We keep hearing the same thing from small fabrication shops: plenty of brackets and frames to weld, nobody to weld them. I want to sell them a compact MIG welding robot cell with a turntable, so one operator loads on one side while the robot welds on the other. We build the robot ourselves. Their parts take up to 500 mm wide by 300 mm deep on each side, and the torch has to reach all of that standing upright, down to 30 mm above the table. Fixtures and parts together load the table with up to 1,500 N. A half turn should take about 3 seconds, and the seam must come back within 0.5 mm. The robot carries 5 kg, torch included, on an ISO 9409-1-31.5-4-M5 flange. The torch runs 1.0 mm wire at 220 A, 35% duty, and takes the customer's hose package, which ends in an M10 x 1 nipple.

Everything has to stand on 2.2 by 2.2 m with the robot parked, weigh no more than 650 kg and load at between 700 and 900 mm height. Expect spatter and grinding dust. There's 6 bar air on site. If power or air goes, nothing may drop or keep running. The control electronics are a bought set with 200 V motor outputs. They need a closed space 550 wide, 500 high and 300 deep, reached from the front, with cooling air on their heat sinks only. The customer brings the welding set, wire feeder and fence.

We'll make 60 a year, and I'd like the build cost under €35,000 without the electronics. We're a machine-building shop: no money for permanent moulds or dies at that volume, and two fitters to put each cell together.

# The design

**Where a 500 by 300 field can lie**

The reach sets everything else, so I start there. I take an upper arm of 300 mm and a forearm of 320 mm set 75 mm above the elbow axis, which makes 329 mm from elbow to wrist centre. The shoulder stands 75 mm ahead of the waist axis. The torch tip sits 178 mm ahead of the wrist centre and 99 mm below it. With the tip 30 mm above the table, the wrist centre is 202 mm below the shoulder, so the tip reaches 75 + √(629² − 202²) + 178 = 848 mm from the waist. Close in, the wrist's bend limits it to about 450 mm.

I put the field from 480 to 780 mm out. Its far corners are √(780² + 250²) = 819 mm away. With the table's axis 870 mm from the waist, the field starts 90 mm from that axis, and the two stations stay 180 mm apart. The field's outer corner is √(390² + 250²) = 463 mm from the axis, so the table is 1,000 mm across.

Five axes would aim the wire. I want the sixth, so that the torch's body can swing round the wire and clear a clamp.

Robot and table could stand on separate feet. But 1 mm of settlement under a stand 500 mm wide moves something 778 mm up by 1.6 mm, three times the seam's tolerance. So both go on one pedestal, anchored with six M16 because the table overhangs its floor plate by 585 mm.

The pedestal is a box of laser-cut mild steel: 9.5 mm sides and webs with tabs and slots, a 12.7 mm floor plate, and an 18 mm top plate faced while it is loose. A cast pedestal would need a large pattern. Welding will pull the box, and I don't want to machine it whole. Laminated 1 mm shims, peeled in steps of 0.05 mm, go under the arm's foot and on the spindle's flange, and bring the two true to each other.

**Half a turn, always to the same place**

The table is an 18.1 mm steel disc of 112 kg, or 14 kg m². The 1,500 N of load at a radius of 0.3 m adds another 14. At 60°/s that is 15 J, and reaching that speed in 0.3 s takes 28 × 1.05 / 0.3 = 98 N m.

A servo could stop anywhere, but we need two angles, and it would add a motor, a reducer and an amplifier to every cell. The cost aim decides for air. A cylinder on a crank loses its lever at both ends of a half turn, so I use a rack. A 50-tooth pinion of module 3 needs π × 75 = 235.6 mm, which fits a standard 250 mm stroke. An 80 mm bore at 6 bar pulls 2,721 N on the return side. On 75 mm that is 204 N m, or 180 after 12% friction.

The gear must not set the angle. Its 0.2 mm of backlash at 75 mm would be 1.2 mm at the field's corner. Instead a steel dog under the table meets shock absorbers with stop collars, 150 mm from the axis. There 0.1 mm of scatter becomes 0.3 mm at the corner.

On loss of power or air, a spring-applied rod brake of 5,000 N closes. Even against a full 3,016 N of pressure, 1,984 N is left, and 15 J / 1,984 N is 7.6 mm of rod, or 6° of table.

The same brake holds the rack at rest. If it closed on an unloaded gear, the play, with another 0.2 mm at the rod's end, would leave the table free by 0.4 / 75 × 463 = 2.5 mm at the field's corner. So the controller must keep the valve switched at each end of the turn, though the model's notes still centre it there: the air then presses the dog on its stop with 180 N m, or 1,200 N at 150 mm, and the brake closes on the rod while it still pushes. It would take 180 / 0.5 = 360 N at the table's rim to overcome that. The chamber under pressure is also the one that has to slow the next turn, so it must stay full until then: the brake opens first, with the dog still pressed on its stop, and only then does the valve switch over. After a stop midway, the valve's centre fills both chambers before the table moves again.

The spindle runs in two opposed taper roller bearings about 285 mm apart in a cast iron column. All the load on one station, 240 mm out, gives 360 N m, or 1.3 kN on each bearing. The pinion hangs below the lower one and loads it with about 6 kN when the brake stops the table without air.

**Torque and wires through a slim arm**

Every joint has a servo with a spring-applied brake, a toothed belt and a strain wave reducer with its own crossed roller bearing. Belts put the motors beside the joints. That leaves the hollow reducers of waist and forearm roll open for the harness, and a motor in line would not fit the elbow: 92 mm of motor and 36 mm of reducer exceed its 126 mm barrel.

I take the 5 kg at 100 mm ahead of the flange and 100 mm off its axis, and 70% efficiency.

- Waist: 400 W, 89 N m rated. It carries no weight; its 178 N m peak turns about 6.5 kg m² at 27 rad/s².
- Shoulder: stretched out, the payload needs 41 N m and the links about 40 more by estimated masses. 400 W through 50:36 and 80:1 gives 99, and 178 at peak.
- Elbow: about 37 N m needed; 200 W gives 44.6.
- Roll and bend: 10.1 N m each at worst; they give 17.8 and 14.
- Flange: 4.9 N m; it gives 8.9.

The flange's motor can't sit in the wrist, since 76 mm of motor and 26.5 mm of reducer exceed the 80 mm from wrist centre to flange, and the bend's own reducer blocks the room behind that. It sits in the forearm and drives through a mitre pair on the bend axis. The price is that bending the wrist also turns the flange, which the controller must correct.

The six links are sand castings in A356-T6. Die casting needs the tooling we can't pay for, and milled from solid, the base alone would start as a 19 kg billet. Sand asks for 1° of draft, walls of about 4.5 mm, 2 mm of stock and faced pads under the screws. Hubs, trunnions and shafts are turned. At waist and shoulder, 14 M4 screws hold each reducer by friction: 14 × 4.5 kN × 0.15 × 38.5 mm = 364 N m, twice the peak. Plastic pads at the ends of the first three joints are crushed by a runaway and then renewed.

The harness stays inside, away from spatter, and twists on the joint axes. At the elbow it turns 129° in 105 mm, or 1,230° a metre, where its thickest members bear 1,290. That margin is thin: if the harness doesn't last, its free stretch must grow.

**Keeping 220 A out of the bearings**

The torch's current tube is bent copper, 45 mm² at its threads, so it carries 4.9 A/mm². Phenolic laminate insulates it from its holder and the holder from the flange. The return current leaves the table through a copper ring, a sprung brush and a 70 mm² cable. Otherwise it would go through the spindle's bearings.

**A room for the electronics**

The pedestal's sides are only 285 mm apart, so the electronics get their own cabinet of folded 1.5 mm sheet. Its door opening is 613 by 560 mm, with 345 mm behind it. A wall inside parts off a duct for the heat sinks, and the fan blows only through that.

**Building and opening it**

The pedestal is welded and coated first. Spindle, cylinder, rack and pinion follow, then the table. The second fitter builds the arm meanwhile, from the base outward; it is wired after its last belt, closed and lowered onto its shims. The torch follows, and the cabinet is built beside the cell. Side covers open onto the belts of four joints. For the waist and roll belts the harness must first be unplugged at one end, and for the waist's the arm comes off the pedestal too. Four screws free the fan's hood.

**Against the brief**

- Field: met for reach, 848 mm against 819. At its near edge, with the torch held straight ahead, the hose package has only about 55 mm before it meets the forearm. Whether swinging the torch round the wire gives it enough room is to be tested; if not, the neck must lean differently. Fixtures under the wrist must stay below about 85 mm when the torch works at 30 mm, and parts of the table's rim outside the field are out of reach.
- 5 kg: met on rated torque; full-speed moves to be tested.
- 1,500 N: the table bends with about 24 MPa and the shaft with 19. At the pinion the rod brake takes the shaft to about 32, or 100 at the keyway's notch. Even S235 yields only at 215, so both hold. The column stands on a single 9.5 mm shelf; its tilt and the sag at the rim are to be tested.
- Half turn in about 3 s: 180 / 60 + 0.3 = 3.3 s with its ramps; to be tested, like the 0.5 mm at the seam. The gear's play alone is 1.2 mm at the field's corner and would miss the 0.5 mm, but with the valve kept switched the air takes it up by pressing the dog on its stop with 1,200 N. That leaves the stop's own 0.3 mm, and 0.2 mm for the arm's scatter and the table's tilt, both still to be worked out. The test must also show that the dog stays on its stop when the brake closes.
- Floor space: met, 1.91 by 1.97 m.
- Mass: 550 kg by estimate, which leaves 100 kg for the electronics, and for the screen and the rack's cover still to be drawn. Whether that is enough isn't shown until the bought set's weight is known.
- Loading height: met, 778 mm.
- Loading during welding: not met yet. The model has no screen against arc and spatter between the stations; it must be drawn, and the guarding of the turning table agreed with the buyer.
- Flange, hose thread, 1.0 mm wire and 200 V motors: met, as given.
- Loss of power or air: brakes on all joints, and 6° of table travel by calculation, plus 6° for each 0.1 s that the rod brake takes to close. That time is to be had from its maker; to be tested.
- Torch heating at 35% duty, dust sealing and harness life: to be tested. The table's rack and rail lie open; a cover for them isn't in the model yet.
- Electronics' space: met, 613 by 560 by 345 mm against 550 by 500 by 300.
- Cooling air on the heat sinks: missed so far. The duct wall has no openings for them; their size, place and seal have to be worked out from the bought set, and the cooling then tested.
- Cost: not costed; the parts, and the two fitters' hours at 60 cells a year, must be added up before release. The air drive, sand castings, plate pedestal and repeated reducers and trunnions serve it.

design.py (build123d, millimetres) builds the pieces and their assembly, and ends with product, the parts list, where each made piece names the folder of its shop programs. Part 1 of 6:

FILE: design.py
"""Welding cell: a six-axis arm with a MIG torch, on a pedestal that also carries an air-driven index table."""

import functools
import math
from collections import defaultdict, namedtuple

from build123d import *


# ---- Stock and casting
T3, T4, T6, T10, T13, T19 = 3.04, 3.42, 6.35, 9.53, 12.7, 19.05
SHEET, SHEET_BEND = 1.52, 2
GASKET, GASKET_SHEET = 1, 1.5  # closed-cell rubber foam, squeezed until each screw clamps its spacer washer
DRAFT = 1
WALL, COVER_WALL = 4.5, 3.5
CAST_STOCK = 2
LEAD_IN = 0.5
PILOT_PLAY, CLOSE_PLAY, BEARING_PRESS, CONE_PRESS, SOFT_PRESS = 0.04, 0.03, 0.008, 0.03, 0.08
PITCH = {3: 0.5, 4: 0.7, 5: 0.8, 6: 1, 8: 1.25, 10: 1.5, 12: 1.75, 16: 1.5}  # ISO coarse, but for the panel socket's M16 x 1.5
CLEARANCE = {3: 3.4, 4: 4.5, 5: 5.5, 6: 6.6, 8: 9, 10: 11, 12: 13.5}
CAP_HEAD = {3: (5.5, 2.5), 4: (7, 3), 5: (8.5, 4), 6: (10, 5), 8: (13, 6), 10: (16, 8), 12: (18, 10)}
BUTTON_HEAD = {4: (7.6, 2.2, 2.5), 6: (10.5, 3.3, 4), 10: (17.5, 5.5, 6)}

# ---- Arm axes. The arm's pieces are drawn with X forward, Y to its left and Z up.
J1_Y = 785
SHOULDER_X, SHOULDER_Z = 75, 330
UPPER_ARM, ELBOW_OFFSET, FOREARM, WRIST = 300, 75, 320, 80
RANGES = {"J1": (-170, 170), "J2": (-60, 140), "J3": (-185, 72), "J4": (-190, 190), "J5": (-120, 120), "J6": (-360, 360)}
ZERO_MARK = (1.5, 1.5)  # diameter and depth

# ---- Base
BASE_R, BASE_H = 93.5, 159
FOOT_HALF, FOOT_BACK, FOOT_TOP, FOOT_RELIEF, FOOT_PAD_IN = 95, 140, 15, 5, 65
FOOT_BOLTS = [(x, y) for x in (80, -95) for y in (-81, 81)]
FOOT_DATUM = 94.5  # the machined front edge
FOOT_PADS = [(65, 100), (-110, -68)]
FOOT_STEP, FOOT_STEP_H = [(93, 50), (50, 93), (-50, 93), (-78, 65)], 2.5
FOOT_DOWELS = [(-77, y) for y in (-84, 84)]
BOX_HALF, BOX_BACK, BOX_TOP, BOX_BLEND = 68, 134, 137, 6
BOX_PLUGS = [(-96, y) for y in (-55, 55)]  # screws that close the holes for the shipping bracket
J1_FACE, J1_DECK, J1_CORE, BASE_BORE = 150, 7, 56, 173
PLATE_SCREWS = [(y, z) for y in (-61, 61) for z in (24, 129)]
BOTTOM_SCREWS = [(sx * x, sy * y) for sx in (-1, 1) for sy in (-1, 1) for x, y in ((46, 86), (84, 50))]

# ---- Turret. Outlines are (x, z, radius) of their corner circles, anticlockwise.
CHEEK_IN, CHEEK_OUT, CHEEK_WALL = 77, 105, 7
CHEEK = [(58, 198, 12), (SHOULDER_X, SHOULDER_Z, 64.5), (-26, 238, 31.5), (-34, 208, 23.5)]
TURRET_TOP = [(62, 170), (62, 223), (20, 280), (-40, 314.6)]
SKIRT = [(91, 160), (91, 163), (56, 225)]
TURRET_COVER_H, CHEEK_EDGE, SKIRT_BLEND = 18, 3, 4
TURRET_SCREWS = [(108, 377), (60, 194), (-50, 209), (-3, 318)]

# ---- Upper arm, about J2
BARREL_R, BARREL_HALF = 64, 76
GATE_FLAT = 63.2  # where the gate is dressed off the barrel
TINE_IN, TINE_OUT, TINE_R = 64, 93, 52
ARM_OUTLINE = [(0, 0, 63.2), (0, UPPER_ARM, TINE_R)]
NECK_HALF, NECK_TOP = 58, 91
BRIDGE_TOP = [(-70, 159), (-20, 166), (0, 167), (33, 174), (70, 160)]
SCOOP_R, SCOOP_FOOT, SCOOP_LEAN, SCOOP_BLEND = 70, 94, 18, 8
TINE_LEDGE, TINE_EDGE = 7, 3.5
ARM_SIDE = [(51.5, 99.5, 8), (0, UPPER_ARM, TINE_R), (-51.5, 99.5, 8)]
ARM_COVER_H, ARM_CREASE = 15, 195
ARM_SCREWS = [(s * x, z) for s in (-1, 1) for x, z in ((52, 104), (49.5, 172))] + [(0, 345.5)]

# ---- Elbow, about J3
ELBOW_HALF, ELBOW_BARREL_R, ELBOW_BARREL_HALF = 57, 51, 63
ELBOW_OUTLINE = [(36, -12, 10), (72, 24, 6), (74, 122, 4), (36, 118, 8), (-68, 65, 7), (-68, 14, 7), (-28, -20, 10)]
ELBOW_NOSE = 90
CHIN_FOOT, CHIN_LENGTH, CHIN_LEAN, CHIN_SLOPE = (48, -9), 51, 12, 16
SEAM_FOOT, SEAM_SLOPE, SEAM_OPENING, SEAM_LENGTH = (-75, 18), 44, 133, 141
ELBOW_SCREWS = [(s, y) for s in (26, 118) for y in (-51.5, 51.5)]

# ---- Forearm and wrist, about the wrist centre
FORE_ROOT, FORE_HALF, FORK_IN, FORE_WALL = -229, 46, 33, 14
FORE_OUTLINE = [(0, 0, 42.5), (-75, 28.5, 20), (-223, 42.5, 6), (-223, -42.5, 6), (-75, -28.5, 20)]
FORK_THROAT = [(-76, 60), (-53, 16), (-53, -16), (-76, -60)]
FORE_COVER_H = 15
FORE_SCREWS = [(37.5, 0), (-222, 41.5), (-222, -41.5)]
TOOL_SOCKET_X, TOOL_SOCKET_DEPTH, TOOL_SOCKET_THREAD = -118, 14, 16  # an M12 socket to IEC 61076-2-101, front mounted
WRIST_R, WRIST_HALF, NOSE_R, NOSE_END = 39.5, 32, 34.5, 56
CAP_R, CAP_END = 31, 73.5
CAP_FLANGE, CAP_BOSS = 70, 49
J6_FACE, J6_LENGTH, J6_D, J6_CIRCLE, J6_PILOT = 40.5, 26.5, 2 * CAP_R, 56, (49.5, 2)  # the flat size 17 unit, whose housing is the ring ahead of the nose
J6_OUT_CIRCLE, J6_PIN_CIRCLE = 13.5, 16.5
J6_INNER_BEARING, GEAR_POCKET_X, GEAR_POCKET_D = 21, 7.5, 24
FLANGE_D, FLANGE_CIRCLE, FLANGE_RECESS = 40, 31.5, 20  # ISO 9409-1-31.5-4-M5

# ---- Overtravel stops: pairs of radii, and angles in degrees
# A runaway at full speed and with the payload crushes plastic pads, which are then renewed.
WAIST_TRACK, WAIST_TOOTH, WAIST_PAD, SLIDER_T, RIB_FOOT = (56, 82), (63, 79), 6, 8.8, 163.5
SLIDER_HALF, SLIDER_LIP, SLIDER_GUIDE, SLIDER_STROKE, SLIDER_SLOT = 57, 10, 31, 21, 6.35
TOOTH_HALF, RIB_HALF, WAIST_PAD_SPAN, WAIST_PAD_SCREW, WAIST_LUG = 5, 4, 42, 37, (100, 112)
WAIST_GROOVE, WAIST_GROOVE_HALF = (WAIST_TRACK[0] - 2, WAIST_TRACK[1] + 0.15), 90  # milled in the base; its outer wall guides the slider and its pads
BUFFER_W, BUFFER_LENGTH, BUFFER_TAIL, BUFFER_HEEL = 15, 20, (12, 3), 3
BACK_BUFFER_X, BACK_BUFFER_Y, BACK_BUFFER_H, BACK_RIB = 5, 31, (9.3, 10), (-42, 53.5, 59.5)
FRONT_BUFFER_X, FRONT_BUFFER_Y, FRONT_BUFFER_H, TINE_BEVEL = 19, 85, (15, 8.3), (50, 30)
ELBOW_TRACK, ELBOW_BLOCK, ELBOW_PAD_SPAN, ELBOW_PAD, OVERTRAVEL = (53, 68), (-72, -46), 16, 6, 0.5
ELBOW_LAND, ELBOW_LAND_CORNER = (50.5, 72), 2.4  # milled on the elbow's side, where the pads sit and the stop passes
COVER_FLAT, COVER_FLAT_Y, COVER_FLAT_H, COVER_FLAT_D = (20, 63), 56.4, 4, 12.7  # where the stop passes the elbow's cover

# ---- Drives
Reducer = namedtuple("Reducer", "size ratio outer inner length step out_circle in_circle screw count in_count gear hub bore recess grams mean peak")  # the last two in N m
SIZE_25 = Reducer(25, 80, 110, 86, 41, 19, 102, 77, 4, 12, 14, 62, 43, 29, 58, 1600, 113, 178)
SIZE_20 = Reducer(20, 80, 90, 70, 36, 12, 84, 62, 3, 12, 14, 50, 33, 19, 48, 1100, 61, 96)
SIZE_17 = Reducer(17, 50, 80, 62, 36, 12, 74, 54, 3, 8, 8, 44, 33, 19, 42, 800, 34, 44)
SIZE_14 = Reducer(14, 80, 70, 51, 23.5, 7, 64, 44, 3, 6, 6, 36, 20, 0, 34, 410, 14, 30)  # the full-length, high-torque gear
REAR_BEARING = (20, 27, 4, 1)  # size 14's 6704 behind the cam: bore, outside, width and distance from the end. A 6804 in the wrist hub stands before the cam
CUP_17 = namedtuple("Cup", "ratio mean peak")(50, 18, 23)
Servo = namedtuple("Servo", "watts frame length circle screw flange spigot shaft reach grams key")
LARGE_KEY, SMALL_KEY, CROSS_KEY = (14, 5, 5, 20, 17), (8, 3, 3, 10, 9), (8, 3, 3, 10, 50)  # shaft, width, height, length, middle; servo makers give an 8 shaft the 3 key
SERVO_400 = Servo(400, 60, 108, 70, 5, 7.5, 50, 14, 28, 1450, LARGE_KEY)
SERVO_200 = Servo(200, 60, 92, 70, 5, 7.5, 50, 14, 28, 1100, LARGE_KEY)
SERVO_100 = Servo(100, 40, 88, 46, 3, 5, 30, 8, 15, 580, SMALL_KEY)
SERVO_80 = Servo(80, 40, 76, 46, 3, 5, 30, 8, 15, 480, SMALL_KEY)
Pulley = namedtuple("Pulley", "teeth reducer start end circle")
PULLEY_50 = Pulley(50, SIZE_25, 13.5, 28.5, 36)
PULLEY_40 = Pulley(40, SIZE_20, 12, 29, 26)
PULLEY_WRIST = Pulley(40, SIZE_14, 15.5, 23, 13)
Hub = namedtuple("Hub", "reducer wall outer circle thick screw count")
SHOULDER_HUB = Hub(SIZE_25, 8, 102, 94.5, 4, 4, 12)
ELBOW_HUB = Hub(SIZE_20, 8, 83, 76.5, 4, 3, 12)
WRIST_HUB = Hub(SIZE_14, 9, 64, 57.5, 3, 3, 6)
# M4 is tightened to 4.5 kN and M3 to 3 kN. At a friction of 0.15 the weakest circle of each joint then holds twice its peak:
# 364 N m at J1 and J2, 195 at J3, 97 at J4 and 59 at J5. Its pilot centres each circular spline; two diamond dowels clock it and lock it besides.
SPLINE_PIN = 12
DIAMOND_PRESS, DIAMOND_SUNK = {3: 0.016, 4: 0.023, 8: 0.028}, 0.3  # a diamond dowel's shank: its oversize (ISO 286, r6), and how far it lies under the face
DIAMOND_PLAY, J6_PIN_PLAY = 0.1, 0.02  # its head's undersize; less at J6, where the dowels share the peak torque
DIAMOND_LAND, DIAMOND_WAIST = 0.25, 0.8  # the head's width at its two lands and between them, in diameters
WASHERS = {3: (7, 0.5), 4: (9, 0.8), 5: (10, 1)}  # captive, ISO 10673: diameter, thickness; on A356 they bring the heads' pressure down to 100 MPa
RING_SEAT, SPACER_SEAT, DEEP_SEAT_D = 1, 2, 12  # how far faced seats stand proud of a cored wall, and the spot-facer that reaches them
SPACER_FLATS, SPACER_STUD, UNDERCUT = 7.938, 7, (3.1, 1.5)
BELT_PITCH, CORD_OFFSET, GROOVE_R, GROOVE_DEPTH, GROOVE_FLANK, GROOVE_EDGE = 3, 0.38, 0.91, 1.28, 14, 0.3  # HTD 3M
Gearing = namedtuple("Gearing", "teeth driven_teeth reducer speed")  # degrees a second, within the motors' 6700 rpm
GEARING = {
    "J1": Gearing(40, PULLEY_50.teeth, SIZE_25, 350),
    "J2": Gearing(36, PULLEY_50.teeth, SIZE_25, 350),
    "J3": Gearing(32, PULLEY_40.teeth, SIZE_20, 400),
    "J4": Gearing(25, PULLEY_40.teeth, SIZE_17, 450),
    "J5": Gearing(40, PULLEY_WRIST.teeth, SIZE_14, 450),
    "J6": Gearing(25, 25, CUP_17, 720),
}
RATED_RPM, OVERLOAD, EFFICIENCY = 3000, 3, 0.7
J1_MOTOR_X, J1_MOTOR_Z = 49.3, 113
J2_MOTOR, J2_MOTOR_TURN = (-7, 247), 56
J3_MOTOR = (-4, 129)
J4_FACE, J4_WALL, J4_CORE, J4_MOTOR_X, J4_MOTOR = 59, 6, 43, 33, (-22, 37.3)
J5_MOTOR_X, J6_MOTOR_X = -144, -91.5
LARGE_PLATE_SCREWS = [(x, y) for x in (-20, 20) for y in (-38, 38)]
SMALL_PLATE_SCREWS = [(x, y) for x in (-27, 27) for y in (-12, 12)]
ROLL_PLATE_SCREWS = [(16, -28), (24, 28), (4, 25)]
MOTOR_ROOM = 2.5  # round a motor in its cast window: for the casting's scatter, and to tension the belt
TRUNNION_D, TRUNNION_PILOT, TRUNNION_CIRCLE, TRUNNION_FLANGE, SUPPORT_D = 35, 38, 51, 62, 47
STUB_FROM, STUB_TO, STUB_CIRCLE = 27, 42, 27
WAIST_FLANGE, ROLL_FLANGE, TUBE_CIRCLE = (62, 3), (40, 2), 54  # the cable tubes' flanges: diameter, thickness
MITRE_MODULE, MITRE_TEETH, MITRE_BACK, MITRE_PIN, MITRE_PIN_D = 0.8, 20, 16, 13, 1.5
BASE_POST, TURRET_POST, ARM_POST, ELBOW_POST, FORE_POST = (-58, 11.5), (48, 242), (22, 205), (33, -23), (-174, 29)
CLIP_W, CLIP_BAND, CLIP_FOOT, CLIP_REACH, CLIP_LEAN = 9, 1.5, 1.2, 6.5, 35
BASE_BOND, TURRET_BOND, ARM_BOND = (-66, -25), (62, 272), (-22, 190)

# ---- Torch, about the flange's face
TORCH_LEAN, TORCH_KNEE, TORCH_TIP = 42, (98, -7), -99
NECK_D, NECK_BEND, NECK_LENGTH, BUSH_COLLAR = 15.875, 32, 68, 12
SLEEVE_D, SLEEVE_FROM, SLEEVE_LENGTH = 19, 20, 36  # the sleeve stands proud of the neck
SLIT, CLAMP_SCREWS = 1.6, [(63, 7), (53, 18)]
NOZZLE_D, NOZZLE_LENGTH = 24, 53

# ---- Pedestal, in the product's frame; y = 0 is the floor plate's front edge
FLOOR_W, FLOOR_L = 500, 1130
ANCHORS = [(x, y) for x in (-203, 203) for y in (50, 726, 1080)]
SIDE_OUT, SIDE_TOP, SIDE_STEP, NOSE_Y, NOSE_Z = 152, 760, 472, -150, 400
SIDE_IN = SIDE_OUT - T10
WEBS_Y, WEB_TABS = (727, 1104), ((131, 233), (492, 644))
SHELF_TOP, SHELF_BACK, SHELF_TABS = 418, 560, ((-36, 115), (367, 518))
TAB_PLAY = 0.15
DECK_TOP, DECK_RIM = 678, 686
TOP_W, TOP_FRONT, TOP_BACK, TOP_CORNER = 410, 672, 1130, 15
TOP_HOLES = [(x, 936) for x in (-182, 182)]
TOP_T = 18  # faced before welding
SHIM = 1  # laminated washers under the arm and over the spindle's flange, peeled by 0.05 until table and arm stand true to each other
ARM_Z = SIDE_TOP + TOP_T + SHIM
RIBS_Z = (299, 400)
CABLE_HOLE = (60, 260)
AIR_UNIT, HOSE_HOLE, RETURN_HOLE, EARTH_SCREW = (-20, 300), (60, 300), (-100, 600), (0, 140)
WEB_POSTS, RETURN_POST, RETURN_STUD = [(78, 215), (-111, 480), (-7, 105)], (-31, 380), (-100, 360)
GROMMET_HOLE, GROMMET_BORE = 30, 24

# ---- Table and its drive
TABLE_Y, TABLE_D, TABLE_UNDER, TABLE_BORE, TABLE_CIRCLE = -85, 1000, 760, 64, 150
TABLE_T = 18.1  # ground flat on both sides
GRID, GRID_FIRST = 100, 130
TABLE_DOWELS = [(sx * x, sy * y) for sx in (-1, 1) for sy in (-1, 1) for x, y in ((150, 180), (250, 180), (150, 380))]
COLUMN_D, COLUMN_SPIGOT, COLUMN_FLANGE, COLUMN_CIRCLE, COLUMN_TOP = 112, 140, 190, 162, 722
COLUMN_SEAT = SHELF_TOP - T10 - SHIM
COLUMN_FOOT = COLUMN_SEAT - 15
BEARING_DEPTH, BEARING_W, HUB_FOOT = 34, 23, 725
MODULE, PINION_TEETH, RACK_BAR, RACK_FROM, RACK_TO = 3, 50, 31.75, -264, 141
RACK_TANG = 18  # the height of its end, which runs on to the rod bracket
RACK_PITCH_Y = TABLE_Y - MODULE * PINION_TEETH / 2
RAIL_Y, GUIDE_TOP, CARRIAGE_H = -176, 316, 24
RACK_Z = GUIDE_TOP + CARRIAGE_H + T10
GUIDE_UNDER = GUIDE_TOP - T10
GUIDE_PLAY = 0.15  # beside the rail and the carriages in their grooves; each is pushed against one flank and screwed down
RAIL_GROOVE, CARRIER_LIP = 15 + GUIDE_PLAY, 2.2
RAIL_FROM, RAIL_TO, CARRIAGES_X, CARRIAGE_W = -290, 170, (-22, 110), 34  # the rail fills both carriages over the whole stroke
RACK_SCREWS, RAIL_SCREWS = range(-240, RACK_TO, 120), range(RAIL_FROM + 20, RAIL_TO, 60)
CARRIAGE_SCREWS = [(x, y) for x in (-13, 13) for y in (-13, 13)]
GUIDE_SCREWS = [(x, y) for x in (-128, 128) for y in (-95, -45)]
CYLINDER_Y, CYLINDER_Z, CYLINDER_SIDE, CYLINDER_BACK, STROKE = -246, 354, 94, -325, 250
CYLINDER_MOUNTS = [(y, z) for y in (-36, 36) for z in (-36, 36)]  # ISO 15552, bore 80
PORTS, PORT_D, PORT_PITCH = ((-305, -10), (36, 4)), 16.662, 1.337  # G3/8
CYLINDER_LENGTH, BRACKET_X, ROD_END, LOCK_X = 465, 188, 236, 112
# The rod's nut has a sleeve that is longer than the faced bracket is thick, so the rod floats 2 mm each way in the bracket's eye
ROD_WASHER, ROD_SLEEVE, ROD_COLLAR, ROD_EYE = (21, 37, 3), 24, (34, 3), 28
BRACKET_T, ROD_END_PLAY = 18, 0.2
ROD_SHOULDER = BRACKET_X - ROD_WASHER[2]
VALVE_X, VALVE_PORTS, VALVE_OVERRIDES = -93, (-14, 14), (-39, 39)
LOCK_PORT_Y = -228
VALVE_EXHAUSTS = (-24, 24)
DOG_X, DOG_H, STOP_GAP = 128, 60, 22
DAMPER_X, SWITCH_X, STOP_Z, STOP_EDGE = 150, 102, 722, 18  # side by side, with room for a spanner under the table
RING_INNER, RING_OUTER, RING_CIRCLE, BRUSH_R = 360, 440, 426, 194
BRUSH_Y, BRUSH_TAIL, IO_BOX = TABLE_Y + BRUSH_R, 14, (-85, 282)
GUIDE_POSTS, SHELF_POSTS, DECK_POSTS = [(-101, -160), (85, -120)], [(0, 130), (30, 520)], [(10, 290), (74, -112), (-74, -112)]

# ---- Cabinet
CAB_BACK, CAB_FRONT, CAB_NEAR, CAB_FAR, CAB_FOOT, CAB_ROOF, CAB_TOP = 940, 1338, 673, 1366, 72, 897, 918
HOOD_BACK, HOOD_TOP, HOOD_LIP, HOOD_SPLIT, HOOD_FOOT = 790, 895, 703, 644, 104
APRON_BACK, APRON_TOP, APRON_KNEE = 712, 501, 447
GRILLE_PITCH, GRILLE_HOLE = 12, 9
UPPER_GRILLES = [(41, 797, 5, 15), (371, 783, 10, 10), (652, 797, 5, 15)]  # from the near end, height, columns, rows
LOWER_GRILLES = [(346, 574, 48, 10)]
LIFT_RAIL_H, LIFT_RAIL_FOOT, LIFT_RAIL_INSET = 34, 48, 4
LIFT_WING, LIFT_LEAN, LIFT_EYE_D, LIFT_EYE_AT = 38, 30, 20, (19, 56)  # the upper part leans in, toward the crane's hook
BOLT_INSET, BEARER_LEG, BEARER_INSET = 30, 40, 6
CAB_BOLTS = [(x, y) for x in (1010, 1268) for y in (CAB_NEAR + BOLT_INSET, CAB_FAR - BOLT_INSET)]
FORK_PITCH, FORK_Z, FORK_TUBE = 362, 39.5, (101.6, 50.8, 3)
DOOR_FOOT, DOOR_TOP, DOOR_RIM, DOOR_SCREWS_Z = 262, 890, 13, (320, 575, 830)
DOOR_GAP, DOOR_FOAM, DOOR_BAND, DOOR_INSET, DOOR_SCREWS_Y = 2, 3, 24, 22, (900, 1139)
STUD_FLANGE, STUD_LENGTH, STUD_INSET, STRAP_Z, MAINS_EARTH_Z = (14, 1), 14, 80, 480, 330
DOOR_OPENING, HINGES_Z = (CAB_NEAR + 40, CAB_FAR - 40, DOOR_FOOT + DOOR_INSET + DOOR_BAND / 2, DOOR_TOP - DOOR_INSET - DOOR_BAND / 2), (380, 770)
CABLE_ENTRIES, CABLE_ENTRY_D = [(y, 180) for y in (840, 960, 1080, 1200)], 32
PLUG_BOX_FOOT, PLUG_BOX_KNEE, PLUG_BOX_TOP, PLUG_BOX_FRONT, PLUG_BOX_INSET = 102, 223, 256, 1405, 5
FAN_AT, FAN_TERMINAL = (830, 540), (830, 385)
DUCT_FRONT, DUCT_FOOT, HOOD_FLOOR, HOOD_LUG = 990, 440, 112, 13
HOOD_SCREWS = [(y, z) for z in (HOOD_SPLIT + HOOD_LUG, HOOD_FLOOR - HOOD_LUG) for y in (CAB_NEAR + 80, CAB_FAR - 80)]

EX, EY, EZ = Vector(1, 0, 0), Vector(0, 1, 0), Vector(0, 0, 1)
ON_FLOOR = (Align.CENTER, Align.CENTER, Align.MIN)
CUT = Mode.SUBTRACT


# ================================================================ Features


def frame(at, axis, x=None):
    """The place whose z runs along axis."""
    axis = Vector(axis).normalized()
    x = Vector(x or (EY if abs(axis.X) > 0.5 else EX))
    return Plane(at, x_dir=x - axis * x.dot(axis), z_dir=axis).location


def polar(r, angle):
    return r * math.cos(math.radians(angle)), r * math.sin(math.radians(angle))


def bolt_circle(d, count, first=None):
    first = 180 / count if first is None else first
    return [polar(d / 2, first + 360 * k / count) for k in range(count)]


def about(centre, points):
    return [(centre[0] + x, centre[1] + y) for x, y in points]


def spline_holes(unit):
    """Places of the screws, and of the two dowels between them, on a reducer's circular spline."""
    places = bolt_circle(unit.in_circle, unit.in_count + 2, 0)
    pins = places[:: len(places) // 2]
    return [p for p in places if p not in pins], pins


def polygon(points, radius=0):
    with BuildSketch() as shape:
        with BuildLine():
            Polyline(*points, close=True)
        make_face()
        if radius:
            fillet(shape.vertices(), radius)
    return shape.sketch


def outline(corners, inset=0):
    """The outline drawn taut round corner circles (x, y, radius), set in by inset."""
    normals = []
    for (x0, y0, r0), (x1, y1, r1) in zip(corners, corners[1:] + corners[:1]):
        heading = math.degrees(math.atan2(y1 - y0, x1 - x0))
        normals.append(heading - math.degrees(math.acos((r0 - r1) / math.hypot(x1 - x0, y1 - y0))))
    arcs = []
    for k, (x, y, r) in enumerate(corners):
        first, sweep, kept = normals[k - 1], (normals[k] - normals[k - 1]) % 360, max(r - inset, 2)
        centre = Vector(x, y)
        if kept > r - inset:
            centre -= Vector(polar((kept - r + inset) / math.cos(math.radians(sweep / 2)), first + sweep / 2))
        arcs.append([centre + Vector(polar(kept, first + sweep * share)) for share in (0, 0.5, 1)])
    with BuildSketch() as shape:
        with BuildLine():
            for arc, following in zip(arcs, arcs[1:] + arcs[:1]):
                ThreePointArc(*arc)
                Line(arc[2], following[0])
        make_face()
    return shape.sketch


def sector(inner, outer, first, last):
    """Part of a ring, between two angles."""
    with BuildSketch() as shape:
        with BuildLine():
            rim, bore = CenterArc((0, 0), outer, first, last - first), CenterArc((0, 0), inner, first, last - first)
            Line(rim @ 1, bore @ 1)
            Line(bore @ 0, rim @ 0)
        make_face()
    return shape.sketch


def shifted(points, by):
    """An open polyline moved to its left."""
    points = [Vector(p) for p in points]
    normals = [EZ.cross((b - a).normalized()) for a, b in zip(points, points[1:])]
    moved = [p + (a + b) * (by / (1 + a.dot(b))) for p, a, b in zip(points, normals[:1] + normals, normals + normals[-1:])]
    return [(p.X, p.Y) for p in moved]


def across(side_view, y0, y1, mode=Mode.ADD):
    """A side view (x, z) extruded from y0 to y1."""
    extrude(Plane.XZ.offset(-y0) * side_view, y1 - y0, dir=EY, mode=mode)


def drafted(side_view, half):
    """A side view (x, z) extruded to both sides of the parting at y = 0, with draft."""
    with BuildPart() as body:
        extrude(side_view, half, taper=DRAFT)
        mirror(about=Plane.XY)
    return Plane.XZ * body.part


def block(x0, x1, y0, y1, z0, z1, mode=Mode.ADD):
    with Locations(((x0 + x1) / 2, (y0 + y1) / 2, (z0 + z1) / 2)):
        Box(abs(x1 - x0), abs(y1 - y0), abs(z1 - z0), mode=mode)


def rod(at, axis, d, length, mode=Mode.ADD):
    with Locations(frame(at, axis)):
        Cylinder(d / 2, length, align=ON_FLOOR, mode=mode)


def hexagon(at, axis, flats, length, mode=Mode.ADD):
    with BuildSketch(Plane(frame(at, axis))) as shape:
        RegularPolygon(flats / 2, 6, major_radius=False)
    extrude(shape.sketch, length, mode=mode)


def holes(points, d, z0, z1):
    with Locations(*[(x, y, z0) for x, y in points]):
        Cylinder(d / 2, z1 - z0, align=ON_FLOOR, mode=CUT)


def spun(profile, mode=Mode.ADD):
    """A profile (radius, z) revolved about z."""
    revolve(Plane.XZ * polygon(profile), Axis.Z, mode=mode)


def stepped(outside, inside=(), edge=LEAD_IN):
    """The profile of a turned piece from its steps (diameter, from, to), with its outer corners chamfered."""
    inside = inside or [(0, outside[0][1], outside[-1][2])]
    points = [Vector(d / 2, z) for d, *ends in outside for z in ends] + [Vector(d / 2, z) for d, *ends in inside for z in ends][::-1]
    profile = []
    for before, p, after in zip(points[-1:] + points, points, points[1:] + points[:1]):
        if edge and p.X > 0 and (p - before).cross(after - p).Z > 0 and min((p - before).length, (after - p).length) > 2.4 * edge:
            profile += [p + (q - p).normalized() * edge for q in (before, after)]
        else:
            profile.append(p)
    return [(p.X, p.Y) for p in profile]


# A machined feature. axis points out of the metal. Kinds: drill, ream, tap (blind), nut (tapped through),
# mark (a drilled dot), bore (milled), fit (an H7 seat with a lead-in) and seat (a cast pad, faced; depth is the room kept above it).
Cut = namedtuple("Cut", "kind at axis d depth")


def cuts(kind, place, d, depth, points=((0, 0),), z=0):
    plane = Plane(place)
    return [Cut(kind, plane.from_local_coords((x, y, z)), plane.z_dir, d, depth) for x, y in points]


def zero_mark(place, radius, angle, z):
    """One of two dots that face each other across a joint at its zero. They find the motor's turn, and the encoder the rest."""
    return cuts("mark", place * frame((*polar(radius, angle), z), (*polar(1, angle), 0), EZ), *ZERO_MARK, z=0.5)


def tap_depth(cut):
    return cut.depth + (2 * PITCH[cut.d] if cut.kind == "nut" else 0)


def tap_drill(cut):
    """Diameter and full depth of the hole under a thread."""
    return round(cut.d - PITCH[cut.d] + 0.01, 1), tap_depth(cut) + 2 * PITCH[cut.d]


@functools.cache
def cutter(kind, d, depth):
    r = d / 2
    with BuildPart() as tool:
        if kind in ("tap", "nut"):
            cut = Cut(kind, None, None, d, depth)
            (core, deep), depth = tap_drill(cut), tap_depth(cut)
            spun([(0, 0), (r, 0), (r, -depth), (core / 2, -depth), (core / 2, -deep), (0, -deep - 0.3 * core)])
        elif kind in ("ream", "mark"):
            deep = depth + (kind == "ream")
            spun([(0, 0), (r, 0), (r, -deep), (0, -deep - 0.3 * d)])
        elif kind == "fit":
            spun([(0, 0), (r + LEAD_IN, 0), (r, -LEAD_IN), (r, -depth), (0, -depth)])
        else:
            rod((0, 0, 0), EZ if kind == "seat" else -EZ, d, depth)
    return tool.part


def machine(features):
    for kind in ("seat", "fit", "bore", "drill", "mark", "ream", "nut", "tap"):
        if tools := [frame(c.at, c.axis) * cutter(c.kind, c.d, c.depth) for c in features if c.kind == kind]:
            add(tools, mode=CUT)


def pads(features, stock):
    """The cast pad under each seat."""
    for c in features:
        if c.kind == "seat":
            rod(c.at - c.axis * 3, c.axis, c.d - 1, 3 + stock)


def involute_flank(module, teeth, backlash, steps=4):
    """(radius, half the tooth's angle in degrees) from root to tip, at 20 degrees."""
    pitch_r = module * teeth / 2
    base, root, tip = pitch_r * math.cos(math.radians(20)), pitch_r - 1.25 * module, pitch_r + module

    def rolled(r):
        angle = math.acos(min(base / r, 1))
        return math.tan(angle) - angle

    half = (math.pi * module / 2 - backlash) / (2 * pitch_r) + rolled(pitch_r)
    return [(r, math.degrees(half - rolled(r))) for r in (root + (tip - root) * k / steps for k in range(steps + 1))]


def gear_outline(module, teeth, backlash, steps=4):
    flank = involute_flank(module, teeth, backlash, steps)
    flanks = [[polar(r, 360 * k / teeth - side * a) for r, a in flank[::side]] for k in range(teeth) for side in (1, -1)]
    edges = [Edge.make_three_point_arc(f[0], f[steps // 2], f[-1]) for f in flanks]
    edges += [Edge.make_line(a[-1], b[0]) for a, b in zip(flanks, flanks[1:] + flanks[:1])]
    return Face(Wire(edges))


def pulley_tip(teeth):
    return round(BELT_PITCH * teeth / math.pi - 2 * CORD_OFFSET, 2)


@functools.cache
def pulley_outline(teeth):
    """HTD 3M grooves: a round floor, two short flanks, and rounded edges to the lands."""
    r = pulley_tip(teeth) / 2
    floor, along, into = Vector(r - GROOVE_DEPTH, 0), Vector(polar(1, GROOVE_FLANK)), Vector(polar(1, GROOVE_FLANK + 90))
    foot = floor + (EX + into) * GROOVE_R
    beside = foot + into * GROOVE_EDGE
    centre = beside + along * (math.sqrt(beside.dot(along) ** 2 - beside.length**2 + (r - GROOVE_EDGE) ** 2) - beside.dot(along))
    corner = [centre + way.normalized() * GROOVE_EDGE for way in (-into, centre.normalized() - into, centre)]
    side = [Edge.make_line(foot, corner[0]), Edge.make_three_point_arc(*corner)]
    land = Edge.make_three_point_arc(corner[2], polar(r, 180 / teeth), Vector(corner[2].X, -corner[2].Y).rotate(Axis.Z, 360 / teeth))
    pitch = [Edge.make_three_point_arc((foot.X, -foot.Y), floor, foot), *side, *[edge.mirror(Plane.XZ) for edge in side], land]
    return Face(Wire([edge.rotate(Axis.Z, 360 * k / teeth) for k in range(teeth) for edge in pitch]))


# ================================================================ The arm's skin

LEAN = math.tan(math.radians(DRAFT))
SEAM = Plane((SEAM_FOOT[0], 0, SEAM_FOOT[1]), x_dir=EX.rotate(Axis.Y, -SEAM_SLOPE), z_dir=EZ.rotate(Axis.Y, -SEAM_SLOPE))


@functools.cache
def base_skin(stock=0):
    """Drum, connector box and foot; the parting is the foot's top."""
    foot = polygon([(-FOOT_BACK, -FOOT_HALF), (FOOT_HALF, -FOOT_HALF), (FOOT_HALF, FOOT_HALF), (-FOOT_BACK, FOOT_HALF)], 4)
    box = polygon([(-BOX_BACK - 12, -BOX_HALF - 1), (0, -BOX_HALF - 1), (0, BOX_HALF + 1), (-BOX_BACK - 12, BOX_HALF + 1)])
    with BuildPart() as skin:
        extrude(Plane.XY.offset(FOOT_TOP) * box, BOX_TOP - FOOT_TOP, taper=DRAFT)
        fillet(skin.edges().filter_by(Axis.X).group_by(Axis.Z)[-1], 5)
        block(-200, -BOX_BACK - stock, -100, 100, 0, BASE_H, CUT)
        spun([(0, FOOT_TOP), (BASE_R, FOOT_TOP), (BASE_R - LEAN * (BASE_H + stock - FOOT_TOP), BASE_H + stock), (0, BASE_H + stock)])
        fillet([e for e in skin.edges() if all(-BASE_R < v.X < 0 for v in e.vertices()) and FOOT_TOP + 1 < e.center().Z < BOX_TOP + 1], BOX_BLEND)
        add(Pos(0, 0, FOOT_TOP) * Rot(180, 0, 0) * extrude(foot, FOOT_TOP + stock, taper=DRAFT, mode=Mode.PRIVATE))
        step = polygon([(x, side * y) for side in (1, -1) for x, y in FOOT_STEP[::side]])
        extrude(Plane.XY.offset(FOOT_TOP) * step, FOOT_STEP_H, taper=10)
    return skin.part


def turret_gap(grown=0):
    """Side view of the room between the cheeks, in which the upper arm swings."""
    edge = shifted(TURRET_TOP, grown)
    return polygon([*edge, (edge[-1][0], 420), (160, 420), (160, edge[0][1])])


@functools.cache
def turret_skin(forked=True):
    with BuildPart() as skin:
        add(drafted(outline(CHEEK), CHEEK_OUT + CAST_STOCK))
        if forked:
            with BuildPart(mode=CUT) as gap:
                across(turret_gap(), -CHEEK_IN, CHEEK_IN)
                fillet([e for e in gap.edges().filter_by(Axis.Y) if 200 < e.center().Z < 300], 8)
                fillet([e for e in gap.edges() if abs(e.center().Y) > CHEEK_IN - 1 and e.center().X < 70 and e.center().Z < 320], 5)
            fillet([e for e in skin.edges().filter_by(GeomType.LINE) if abs(abs(e.center().Y) - CHEEK_IN) < 0.1 and e.center().X > SHOULDER_X], CHEEK_EDGE)
        spun([(0, SKIRT[0][1]), *SKIRT, (0, SKIRT[-1][1])])
        if forked:
            fillet(skin.edges().filter_by(GeomType.BSPLINE).sort_by(Axis.Z)[0], SKIRT_BLEND)
    return skin.part


def neck_relief(side, grown=0):
    """What is taken from one side of the upper arm to leave its eight-sided neck."""

    def section(z, front, face):
        half, face = NECK_HALF - grown, face - 1.4 * grown
        corner, wing = front - (half - face), face - (80 - front)
        return Plane.XY.offset(z) * polygon([(x, side * y) for x, y in ((-80, wing), (-corner, half), (corner, half), (80, wing), (80, 140), (-80, 140))])

    with BuildPart() as relief:
        loft([section(-70, 66, 27), section(NECK_TOP + 12, 59, 46)], ruled=True)
        split(bisect_by=Plane((0, side * NECK_HALF, NECK_TOP + grown), z_dir=(0, -side * LEAN, 1)), keep=Keep.BOTTOM)
    return relief.part


def fork_gap(grown=0):
    """The room between the upper arm's tines, and the scoop that the folded forearm dips into."""
    lean = EZ.rotate(Axis.Y, -SCOOP_LEAN)
    with BuildPart() as gap:
        across(polygon([*shifted(BRIDGE_TOP, -grown), (70, 380), (-70, 380)]), -TINE_IN - 1.3 * grown, TINE_IN + 1.3 * grown)
        chamfer([e for e in gap.edges() if abs(e.center().Y) > TINE_IN - 1 and e.center().Z < 180], TINE_LEDGE)
        rod(Vector(59.5, 0, SCOOP_FOOT) + EY.cross(lean) * SCOOP_R - lean * 30, lean.normalized(), 2 * (SCOOP_R + grown), 130)
    return gap.part


def barrel(r, half):
    """A drafted drum about y."""
    revolve(polygon([(0, -half), (r - LEAN * half, -half), (r, 0), (r - LEAN * half, half), (0, half)]).rotate(Axis.Y, 90), Axis.Y)


@functools.cache
def upper_arm_skin(forked=True):
    """Under each tine a heel backs the front buffer, and a bevel gives it its stroke"""
    heel = polygon([(FRONT_BUFFER_X + s * BUFFER_TAIL[0] / 2, NECK_TOP + z) for s in (1, -1) for z in (-BUFFER_HEEL, 2)[::s]])
    run, rise = polar(16, TINE_BEVEL[1])
    bevel = polygon(about((TINE_BEVEL[0], NECK_TOP + 0.5), [(-run / 4, -rise / 4), (run, -rise / 4), (run, rise)]))
    with BuildPart() as skin:
        add(drafted(outline(ARM_OUTLINE), TINE_OUT + CAST_STOCK))
        for side in (-1, 1):
            add(neck_relief(side), mode=CUT)
            extrude(Plane.XZ.offset(side * (1 - NECK_HALF)) * heel, TINE_OUT + CAST_STOCK + 1 - NECK_HALF, dir=EY * side, taper=DRAFT)
            extrude(Plane.XZ.offset(-side * (TINE_OUT + 3)) * bevel, TINE_OUT + 5 - CHEEK_IN, dir=-EY * side, taper=DRAFT, mode=CUT)
        if forked:
            add(fork_gap(), mode=CUT)
            scoop = skin.faces().filter_by(GeomType.CYLINDER).sort_by_distance((45, 0, 140))[0]
            fillet(scoop.edges().sort_by(Axis.Z)[:2], SCOOP_BLEND)
            fillet([e for e in skin.edges() if abs(abs(e.center().Y) - TINE_IN) < 0.1 and e.center().Z > ARM_CREASE], TINE_EDGE)
        barrel(BARREL_R, BARREL_HALF + CAST_STOCK)
    return skin.part


def elbow_box(inset=0):
    """The elbow's box with its rear cover, and a facet on each side of its chin."""
    chin = Pos(CHIN_FOOT[0], inset - ELBOW_HALF, CHIN_FOOT[1]) * Rot(0, CHIN_LEAN, 0) * Rot(0, 0, CHIN_SLOPE) * Plane.XZ.location
    top = CHIN_LENGTH + 1.4 * inset
    with BuildPart() as box:
        add(drafted(outline(ELBOW_OUTLINE, inset), ELBOW_HALF - inset))
        if not inset:
            fillet([e for e in box.edges() if abs(e.center().Y) > ELBOW_HALF - 0.1], 2.5)
        facet = chin * extrude(polygon([(-2, -20), (35, -20), (35, top - 31), (-2, top + 2)]), 15, mode=Mode.PRIVATE)
        add([facet, facet.mirror(Plane.XZ)], mode=CUT)
    return box.part


def stock_on(skin, y, swept):
    """Machining stock on a casting's flat at y, as far as a side view covers it."""
    flats = [f for f in skin.faces().filter_by(Plane.XZ) if abs(f.center().Y - y) < 0.01]
    return [extrude(face, CAST_STOCK, dir=flat.normal_at(), mode=Mode.PRIVATE) for flat in flats for face in flat.intersect(Plane.XZ.offset(-y) * swept).faces()]


def elbow_land():
    """It runs round the barrel, from one end of the lug to the other."""
    with BuildSketch() as land:
        add(sector(*ELBOW_LAND, ELBOW_LUG[1], ELBOW_LUG[0] + 360))
        fillet([v for v in land.vertices() if v.Y > 1], ELBOW_LAND_CORNER)
    return land.sketch


@functools.cache
def elbow_skin(stock=0):
    nose, wider = ELBOW_NOSE + stock, math.degrees(stock / ELBOW_BARREL_R)
    collar = [(s * y, ELBOW_OFFSET + s * z) for s in (1, -1) for y, z in ((0, -50), (43, -49.2), (50, -42), (50, 42), (43, 49.2))]
    with BuildPart() as skin:
        add(elbow_box())
        split(bisect_by=SEAM.offset(stock), keep=Keep.BOTTOM)
        extrude(Plane.YZ.offset(nose) * polygon(collar), 20, dir=-EX)
        if stock:
            add(stock_on(skin.part, ELBOW_HALF, rounds([(0, 0)], 2 * ELBOW_TRACK[1] + 2)))
        barrel(ELBOW_BARREL_R, ELBOW_BARREL_HALF + stock)
        lug = extrude(sector(ELBOW_BARREL_R - 3, ELBOW_TRACK[1], -ELBOW_LUG[1] - wider, wider - ELBOW_LUG[0]), ELBOW_BARREL_HALF + stock - ELBOW_HALF + 1, dir=EZ, taper=DRAFT, mode=Mode.PRIVATE)
        add(frame((0, ELBOW_HALF - 1, 0), EY) * lug)  # its two ends meet the stop on the far tine
    return skin.part


def wrist_gap(grown=0):
    edge = shifted(FORK_THROAT, -grown)
    return polygon([*edge, (60, edge[-1][1]), (60, edge[0][1])])


@functools.cache
def forearm_skin(forked=True):
    longer = [(x - 8 * (x < -200), z, r) for x, z, r in FORE_OUTLINE]
    with BuildPart() as skin:
        add(drafted(outline(longer), FORE_HALF + CAST_STOCK))
        if forked:
            across(wrist_gap(), -FORK_IN, FORK_IN, CUT)
    return skin.part


@functools.cache
def wrist_skin(stock=0):
    with BuildPart() as skin:
        barrel(WRIST_R, WRIST_HALF + stock)
        end = NOSE_END + stock
        revolve(polygon([(0, 0), (0, 30), (37, 31.5), (41, NOSE_R), (end - 2, NOSE_R), (end, NOSE_R - 2), (end + stock, 0)]).rotate(Axis.X, 90), Axis.X)
    return skin.part


def crown(height, radius, along, lean=0, through=(0, 0)):
    """The long drum whose top is a cover's face. Covers rise from y = 0 toward -y."""
    axis = (Vector(along).normalized() + EY * math.tan(math.radians(lean))).normalized()
    centre = Vector(through[0], -height, through[1]) + axis.cross(EY).cross(axis).normalized() * radius
    with Locations(Plane(centre, x_dir=axis.cross(EY), z_dir=axis).location):
        Cylinder(radius, 900, mode=Mode.INTERSECT)


def cover_form(corners, rim, crowns, edge, inset=0):
    """The outer form of a side cover that meets its link at y = rim, or with inset the room in it."""
    with BuildPart() as form:
        add(Plane.XZ.offset(-4) * extrude(outline(corners, inset + LEAN * (rim - 4)), 30, taper=DRAFT, mode=Mode.PRIVATE))
        for height, radius, *lie in crowns:
            crown(height - inset, radius - inset, *lie)
        sides = [f for f in form.faces() if abs(f.normal_at().Y) < 0.2]
        fillet([e for f in sides for e in f.edges() if max(v.Y for v in e.vertices()) < 0], max(edge - inset, 1.5))
        if len(crowns) > 1 and not inset:  # a seam marks the crease between two crowns
            height, radius, *_, (x, z) = crowns[0]
            seam = polygon([(radius - 0.6, 0), (radius + 1, -2.4), (radius + 1, 2.4)])
            add(Pos(x, radius - height, z) * revolve(Plane.XZ * seam, Axis.Z, mode=Mode.PRIVATE), mode=CUT)
    return form.part


Cover = namedtuple("Cover", "corners rim crowns edge screws screw seat")
TURRET_COVER = Cover(CHEEK, CHEEK_OUT, [(TURRET_COVER_H, 600, (0.52, 0, 0.85), 0, (SHOULDER_X, SHOULDER_Z))], 7, TURRET_SCREWS, 4, 7)
ARM_COVER = Cover(ARM_SIDE, TINE_OUT, [(ARM_COVER_H, 260, EZ, lean, (0, ARM_CREASE)) for lean in (-0.3, 1)], 5, ARM_SCREWS, 3, 4)

FORE_COVER = Cover(FORE_OUTLINE, FORE_HALF, [(FORE_COVER_H, 150, EX)], 4.5, FORE_SCREWS, 3, 4)


# ================================================================ The arm's castings


# Where each drive sits in the link that carries it. A reducer's z points to its pulley, a motor's along its shaft.
J1_SEAT = frame((0, 0, J1_FACE), -EZ)
J2_SEAT = frame((0, BARREL_HALF, 0), EY)
J3_SEAT = frame((0, ELBOW_BARREL_HALF, 0), EY)
J4_SEAT = frame((J4_FACE, 0, ELBOW_OFFSET), -EX)
J5_SEAT = frame((0, WRIST_HALF, 0), EY)
J6_AXIS = frame((0, 0, 0), EX)
CROSS_AXIS = frame((0, 0, 0), -EY)
SHOULDER, ELBOW, WRIST_CENTRE = Pos(SHOULDER_X, 0, SHOULDER_Z), Pos(0, 0, UPPER_ARM), Pos(FOREARM, 0, ELBOW_OFFSET)
CHEEK_SEAT, TINE_SEAT, FORK_SEAT = CHEEK_IN + CHEEK_WALL, TINE_IN + CHEEK_WALL, WRIST_HALF + WRIST_HUB.wall
J1_SERVO = frame((J1_MOTOR_X, 0, J1_MOTOR_Z), EZ, -EX)
J2_SERVO = frame((J2_MOTOR[0], CHEEK_SEAT, J2_MOTOR[1]), EY, EX.rotate(Axis.Y, 90 - J2_MOTOR_TURN))
J3_SERVO = frame((J3_MOTOR[0], TINE_SEAT, J3_MOTOR[1]), EY, -EZ)
J4_SERVO = frame((J4_MOTOR_X, *J4_MOTOR), EX, (0, -J4_MOTOR[0], ELBOW_OFFSET - J4_MOTOR[1]))
J5_SERVO = frame((J5_MOTOR_X, FORK_SEAT, 0), EY, EZ)
J6_SERVO = frame((J6_MOTOR_X, -FORK_SEAT, 0), -EY, EZ)
J2_TRUNNION, J3_TRUNNION = frame((0, -CHEEK_SEAT, 0), -EY), frame((0, -TINE_SEAT, 0), -EY)
BASE_BACK = frame((-BOX_BACK, 0, 0), -EX, -EY)
BASE_UNDER = frame((0, 0, FOOT_RELIEF), -EZ)
J1_SEATS_Z, J4_SEATS_X = J1_FACE - J1_DECK - SPACER_SEAT, J4_FACE - J4_WALL - RING_SEAT
LONG_SPACER = J1_SEATS_Z - J1_MOTOR_Z - T6
SHORT_SPACER = J4_SEATS_X - J4_MOTOR_X - T3
# A clip post's x points to its bundle.
BASE_POST_AT = frame((*BASE_POST, J1_SEATS_Z), -EZ, -EY)
TURRET_POST_AT = frame((TURRET_POST[0], -CHEEK_SEAT, TURRET_POST[1]), -EY, -EX.rotate(Axis.Y, CLIP_LEAN))
ARM_POST_AT = frame((ARM_POST[0], -TINE_SEAT, ARM_POST[1]), -EY, -EX)
FORE_INNER = FORK_SEAT - 6
FORE_POST_AT = frame((FORE_POST[0], FORE_INNER - RING_SEAT, FORE_POST[1]), -EY, EX.rotate(Axis.Y, CLIP_LEAN))
BASE_BOND_AT = frame((*BASE_BOND, J1_SEATS_Z), -EZ)
TURRET_BOND_AT = frame((TURRET_BOND[0], -CHEEK_SEAT, TURRET_BOND[1]), -EY)
ARM_BOND_AT = frame((ARM_BOND[0], -TINE_SEAT, ARM_BOND[1]), -EY)
SIDE_VIEW = Plane.XZ.location
RIDGE = (Vector(TURRET_TOP[2]) - Vector(TURRET_TOP[3])).normalized()
BACK_BUFFERS = [frame((BACK_BUFFER_X, side * BACK_BUFFER_Y, TURRET_TOP[2][1] + (BACK_BUFFER_X - TURRET_TOP[2][0]) * RIDGE.Y / RIDGE.X), (-RIDGE.Y, 0, RIDGE.X), -EX) for side in (-1, 1)]
FRONT_BUFFERS = [frame((FRONT_BUFFER_X, side * FRONT_BUFFER_Y, NECK_TOP + LEAN * (FRONT_BUFFER_Y - NECK_HALF)), (0, side * LEAN, -1)) for side in (-1, 1)]
WAIST_R = sum(WAIST_TRACK) / 2
SLIDER_SCREWS, WAIST_PAD_SCREWS = ([polar(WAIST_R, side * angle) for side in (1, -1)] for angle in (SLIDER_GUIDE, SLIDER_HALF + WAIST_PAD_SCREW))
BLOCK_SEAT = ELBOW * frame((0, TINE_SEAT, 0), EY)
BLOCK_SCREWS = [polar(sum(ELBOW_TRACK) / 2, -sum(ELBOW_BLOCK) / 2 + turn) for turn in (-6.5, 6.5)]
ELBOW_LUG = (ELBOW_BLOCK[1] + ELBOW_PAD_SPAN + RANGES["J3"][1] + OVERTRAVEL, ELBOW_BLOCK[0] - ELBOW_PAD_SPAN + RANGES["J3"][0] - OVERTRAVEL + 360)
ELBOW_PADS = [frame((0, ELBOW_HALF, 0), EY) * Rot(0, 0, -last) for last in (ELBOW_LUG[0], ELBOW_LUG[1] + ELBOW_PAD_SPAN)]
ELBOW_PAD_SCREW, ELBOW_PAD_FLOOR = [polar(sum(ELBOW_TRACK) / 2, ELBOW_PAD_SPAN / 2)], 2.8
J6_SCREWS = [polar(J6_CIRCLE / 2, side * angle) for side in (-1, 1) for angle in (45, 90, 135)]
TOOL_SOCKET_AT = frame((TOOL_SOCKET_X, 0, 49.5), EZ)
FORE_J4_SEAT = WRIST_CENTRE.inverse() * J4_SEAT


def side_face(side, y):
    """The face at y on one side, on which a point is (x, -side * z)."""
    return frame((0, side * y, 0), EY * side)


def side_pocket(cover, side, floor, mode=CUT):
    """The pocket under a cover, with a boss for each of its screws."""
    with BuildSketch() as pocket:
        add(outline(cover.corners, WALL + LEAN * cover.rim))
        with Locations(*cover.screws):
            Circle(cover.screw + 1.6, mode=CUT)
    across(pocket.sketch, *sorted((side * floor, side * (cover.rim + 5))), mode)


def cover_taps(cover):
    return [c for side in (-1, 1) for c in cuts("tap", side_face(side, cover.rim), cover.screw, 2 * cover.screw + 2, [(x, -side * z) for x, z in cover.screws])]


def window(place, width, height, radius, depth, mode=CUT):
    with BuildSketch(Plane(place).offset(1)) as shape:
        RectangleRounded(width, height, radius)
    extrude(shape.sketch, -depth - 1, mode=mode)


def motor_window(place, servo, depth):
    """It also clears the motor's plate."""
    size = servo.frame + 2 * MOTOR_ROOM
    window(place * Pos(0, 0, T6), size, size, servo.frame / 10 + 1, depth + T6)


def reducer_bore(place, unit, mouth=0):
    """In the link that it moves: the reducer's bore, and the threads for its output flange."""
    depth = 2 * unit.screw + (3.5 if unit is SIZE_14 else 1.5)
    return cuts("fit", place, unit.outer, unit.length - mouth, z=-mouth) + cuts("nut" if unit is SIZE_25 else "tap", place, unit.screw, depth, bolt_circle(unit.out_circle, unit.count), -unit.length)


def spline_cuts(place, unit, depth):
    bolts, pins = spline_holes(unit)
    return cuts("drill", place, CLEARANCE[unit.screw], depth, bolts) + cuts("ream", place, unit.screw, depth, pins)


def hub_seat(place, hub):
    return (
        cuts("seat", place, hub.outer + 1, 25, z=hub.wall)
        + cuts("fit", place, hub.reducer.inner, hub.wall - 0.5, z=hub.wall)
        + cuts("nut", place, hub.screw, hub.wall - 0.5, bolt_circle(hub.circle, hub.count), hub.wall)
    )


def trunnion_seat(place):
    return cuts("seat", place, TRUNNION_FLANGE + 2, 10) + cuts("fit", place, TRUNNION_PILOT, CHEEK_WALL + 0.5) + cuts("nut", place, 4, CHEEK_WALL + 0.5, bolt_circle(TRUNNION_CIRCLE, 4))


def support_bore(place):
    return cuts("fit", place, SUPPORT_D - BEARING_PRESS, 15, z=-CHEEK_WALL - 1)


def plate_seats(place, points, screw, depth, kind="nut"):
    return cuts("seat", place, 11, 25, points) + cuts(kind, place, screw, depth, points)


def faced_sides(half):
    for side in (-1, 1):
        split(bisect_by=Plane(side_face(side, half)), keep=Keep.BOTTOM)


# A fork is milled inside, as far as the link in it sweeps: half its gap, its axis (x, z), the swept circle's diameter, and the bores on its near and far side.
# The wrist's nose also sweeps the corners, over the forearm's whole height.
Fork = namedtuple("Fork", "half at d bores high", defaults=(0,))
TURRET_FORK = Fork(CHEEK_IN, (SHOULDER_X, SHOULDER_Z), 2 * ARM_OUTLINE[0][2], (TRUNNION_PILOT, SIZE_25.inner))
ARM_FORK = Fork(TINE_IN, (0, UPPER_ARM), 2 * ELBOW_TRACK[1] + 2, (TRUNNION_PILOT, SIZE_20.inner))
FORE_FORK = Fork(FORK_IN, (0, 0), 2 * FORE_OUTLINE[0][2], (SUPPORT_D - 2 * CAST_STOCK, SIZE_14.inner), 2 * sum(FORE_OUTLINE[1][1:]))


def fork_land(fork, bore=0):
    with BuildSketch() as land, Locations(fork.at):
        if fork.high:
            Rectangle(fork.d, fork.high)
        else:
            Circle(fork.d / 2)
        if bore:
            Circle(bore / 2 + LEAD_IN, mode=CUT)
    return land.sketch


def fork_stock(skin, fork):
    for side, bore in zip((-1, 1), fork.bores):
        add(stock_on(skin, side * fork.half, fork_land(fork, bore)))


def milled_fork(fork):
    across(fork_land(fork), -fork.half, fork.half, CUT)


def base_cuts():
    in_box = [(x, y) for x, y in BOTTOM_SCREWS if x < 0 and abs(y) < BOX_HALF]
    spacers, seats = J1_SERVO * Pos(0, 0, J1_FACE + 3 - J1_MOTOR_Z), J1_SERVO * Pos(0, 0, T6 + LONG_SPACER) * Rot(180, 0, 0)
    return (
        cuts("fit", Pos(0, 0, J1_FACE + 3), SIZE_25.inner, 3)
        + spline_cuts(Pos(0, 0, J1_FACE), SIZE_25, J1_DECK + RING_SEAT + CAST_STOCK + 0.5)
        + cuts("seat", J1_SEAT, SIZE_25.inner + 1, 3, z=J1_DECK + RING_SEAT)
        + cuts("nut", spacers, 4, J1_DECK + SPACER_SEAT + CAST_STOCK + 3.5, LARGE_PLATE_SCREWS)
        + cuts("seat", seats, DEEP_SEAT_D, 3, LARGE_PLATE_SCREWS)
        + cuts("nut", Pos(0, 0, J1_FACE), 4, J1_DECK + SPACER_SEAT + CAST_STOCK + 0.5, [BASE_POST, BASE_BOND, *WAIST_PAD_SCREWS])
        + [c for at in (BASE_POST_AT, BASE_BOND_AT) for c in cuts("seat", at, DEEP_SEAT_D, 3)]
        + cuts("nut", Pos(0, 0, J1_FACE), 5, J1_DECK + 0.5, SLIDER_SCREWS)
        + cuts("nut", Pos(0, 0, BOX_TOP), 4, 5.5, BOX_PLUGS)
        + zero_mark(Pos(), BASE_R - LEAN * (BASE_H - FOOT_TOP), 180, BASE_H - 4)
        + cuts("drill", frame((0, 0, 0), -EZ), CLEARANCE[10], FOOT_TOP + 1, FOOT_BOLTS)
        + cuts("ream", frame((0, 0, 0), -EZ), 8, FOOT_TOP + 1, FOOT_DOWELS)
        + cuts("nut", BASE_UNDER, 4, 7.5, in_box)
        + cuts("tap", BASE_UNDER, 4, 6.6, [p for p in BOTTOM_SCREWS if p not in in_box])
        + cuts("tap", BASE_BACK, 4, 8, PLATE_SCREWS)
    )


@functools.cache
def base_casting():
    with BuildPart() as base:
        add(base_skin(CAST_STOCK))
        with BuildPart(mode=CUT) as room:
            rod((0, 0, -5), EZ, BASE_BORE, J1_FACE - J1_DECK + 5)
            fillet(room.edges().sort_by(Axis.Z)[-1], 3)
            window(BASE_BACK * Pos(0, 72, -12), 125, 120, 4, 80, Mode.ADD)
        window(BASE_BACK * Pos(0, 76.5, 4), 110, 94, 8, 20)
        spun([(0, J1_FACE + 3), (52, J1_FACE + 3), (53.5, J1_FACE), (84, J1_FACE), (86, J1_FACE + 2), (86.5, BASE_H + 3), (0, BASE_H + 3)], CUT)
        pads(base_cuts(), CAST_STOCK)
        rod((0, 0, 130), EZ, J1_CORE, 40, CUT)
        for first, last in (WAIST_LUG, (-WAIST_LUG[1], -WAIST_LUG[0])):  # the lugs behind the stop's pads
            extrude(Plane.XY.offset(J1_FACE - 1) * sector(WAIST_TRACK[0] - 4, BASE_R - 6, first, last), WAIST_PAD + 3, dir=EZ)
        for inner, top in ((WAIST_GROOVE[0] - CAST_STOCK, J1_FACE), (WAIST_GROOVE[1] - CAST_STOCK, BASE_H)):  # the groove's floor and wall
            extrude(Plane.XY.offset(J1_FACE - 1) * sector(inner, BASE_R - 6, -WAIST_GROOVE_HALF, WAIST_GROOVE_HALF), top + CAST_STOCK + 1 - J1_FACE, dir=EZ)
    return base.part


def make_base():
    with BuildPart() as base:
        add(base_casting())
        block(-BOX_BACK - 5, -BOX_BACK, -BOX_HALF - 5, BOX_HALF + 5, FOOT_TOP, BASE_H, CUT)
        block(-200, FOOT_DATUM, -200, 200, 0, BASE_H, Mode.INTERSECT)
        with BuildPart(mode=CUT):
            block(-200, 200, -200, 200, 0, FOOT_RELIEF)
            for x0, x1 in FOOT_PADS:
                for side in (-1, 1):
                    block(x0, x1, side * FOOT_PAD_IN, side * 100, 0, FOOT_RELIEF, CUT)
        extrude(Plane.XY.offset(J1_FACE) * sector(*WAIST_GROOVE, -WAIST_GROOVE_HALF, WAIST_GROOVE_HALF), BASE_H - J1_FACE, dir=EZ, mode=CUT)
        machine(base_cuts())
    return base.part


def turret_cuts():
    return (
        reducer_bore(J1_SEAT, SIZE_25, SKIRT[0][1] - J1_FACE)
        + hub_seat(SHOULDER * J2_SEAT, SHOULDER_HUB)
        + trunnion_seat(SHOULDER * J2_TRUNNION)
        + plate_seats(J2_SERVO, LARGE_PLATE_SCREWS, 4, 8.5, "tap")
        + plate_seats(TURRET_POST_AT, [(0, 0)], 4, 7)
        + plate_seats(TURRET_BOND_AT, [(0, 0)], 4, 7.5)
        + [c for at in BACK_BUFFERS for c in cuts("nut", at, 4, 5.5)]
        + zero_mark(Pos(), SKIRT[0][0] - 1.7, 180, SKIRT[1][1] + 3)
        + zero_mark(SHOULDER * SIDE_VIEW, CHEEK[1][2] - LEAN * CHEEK_IN, 135, -CHEEK_IN - 4)
        + cover_taps(TURRET_COVER)
    )
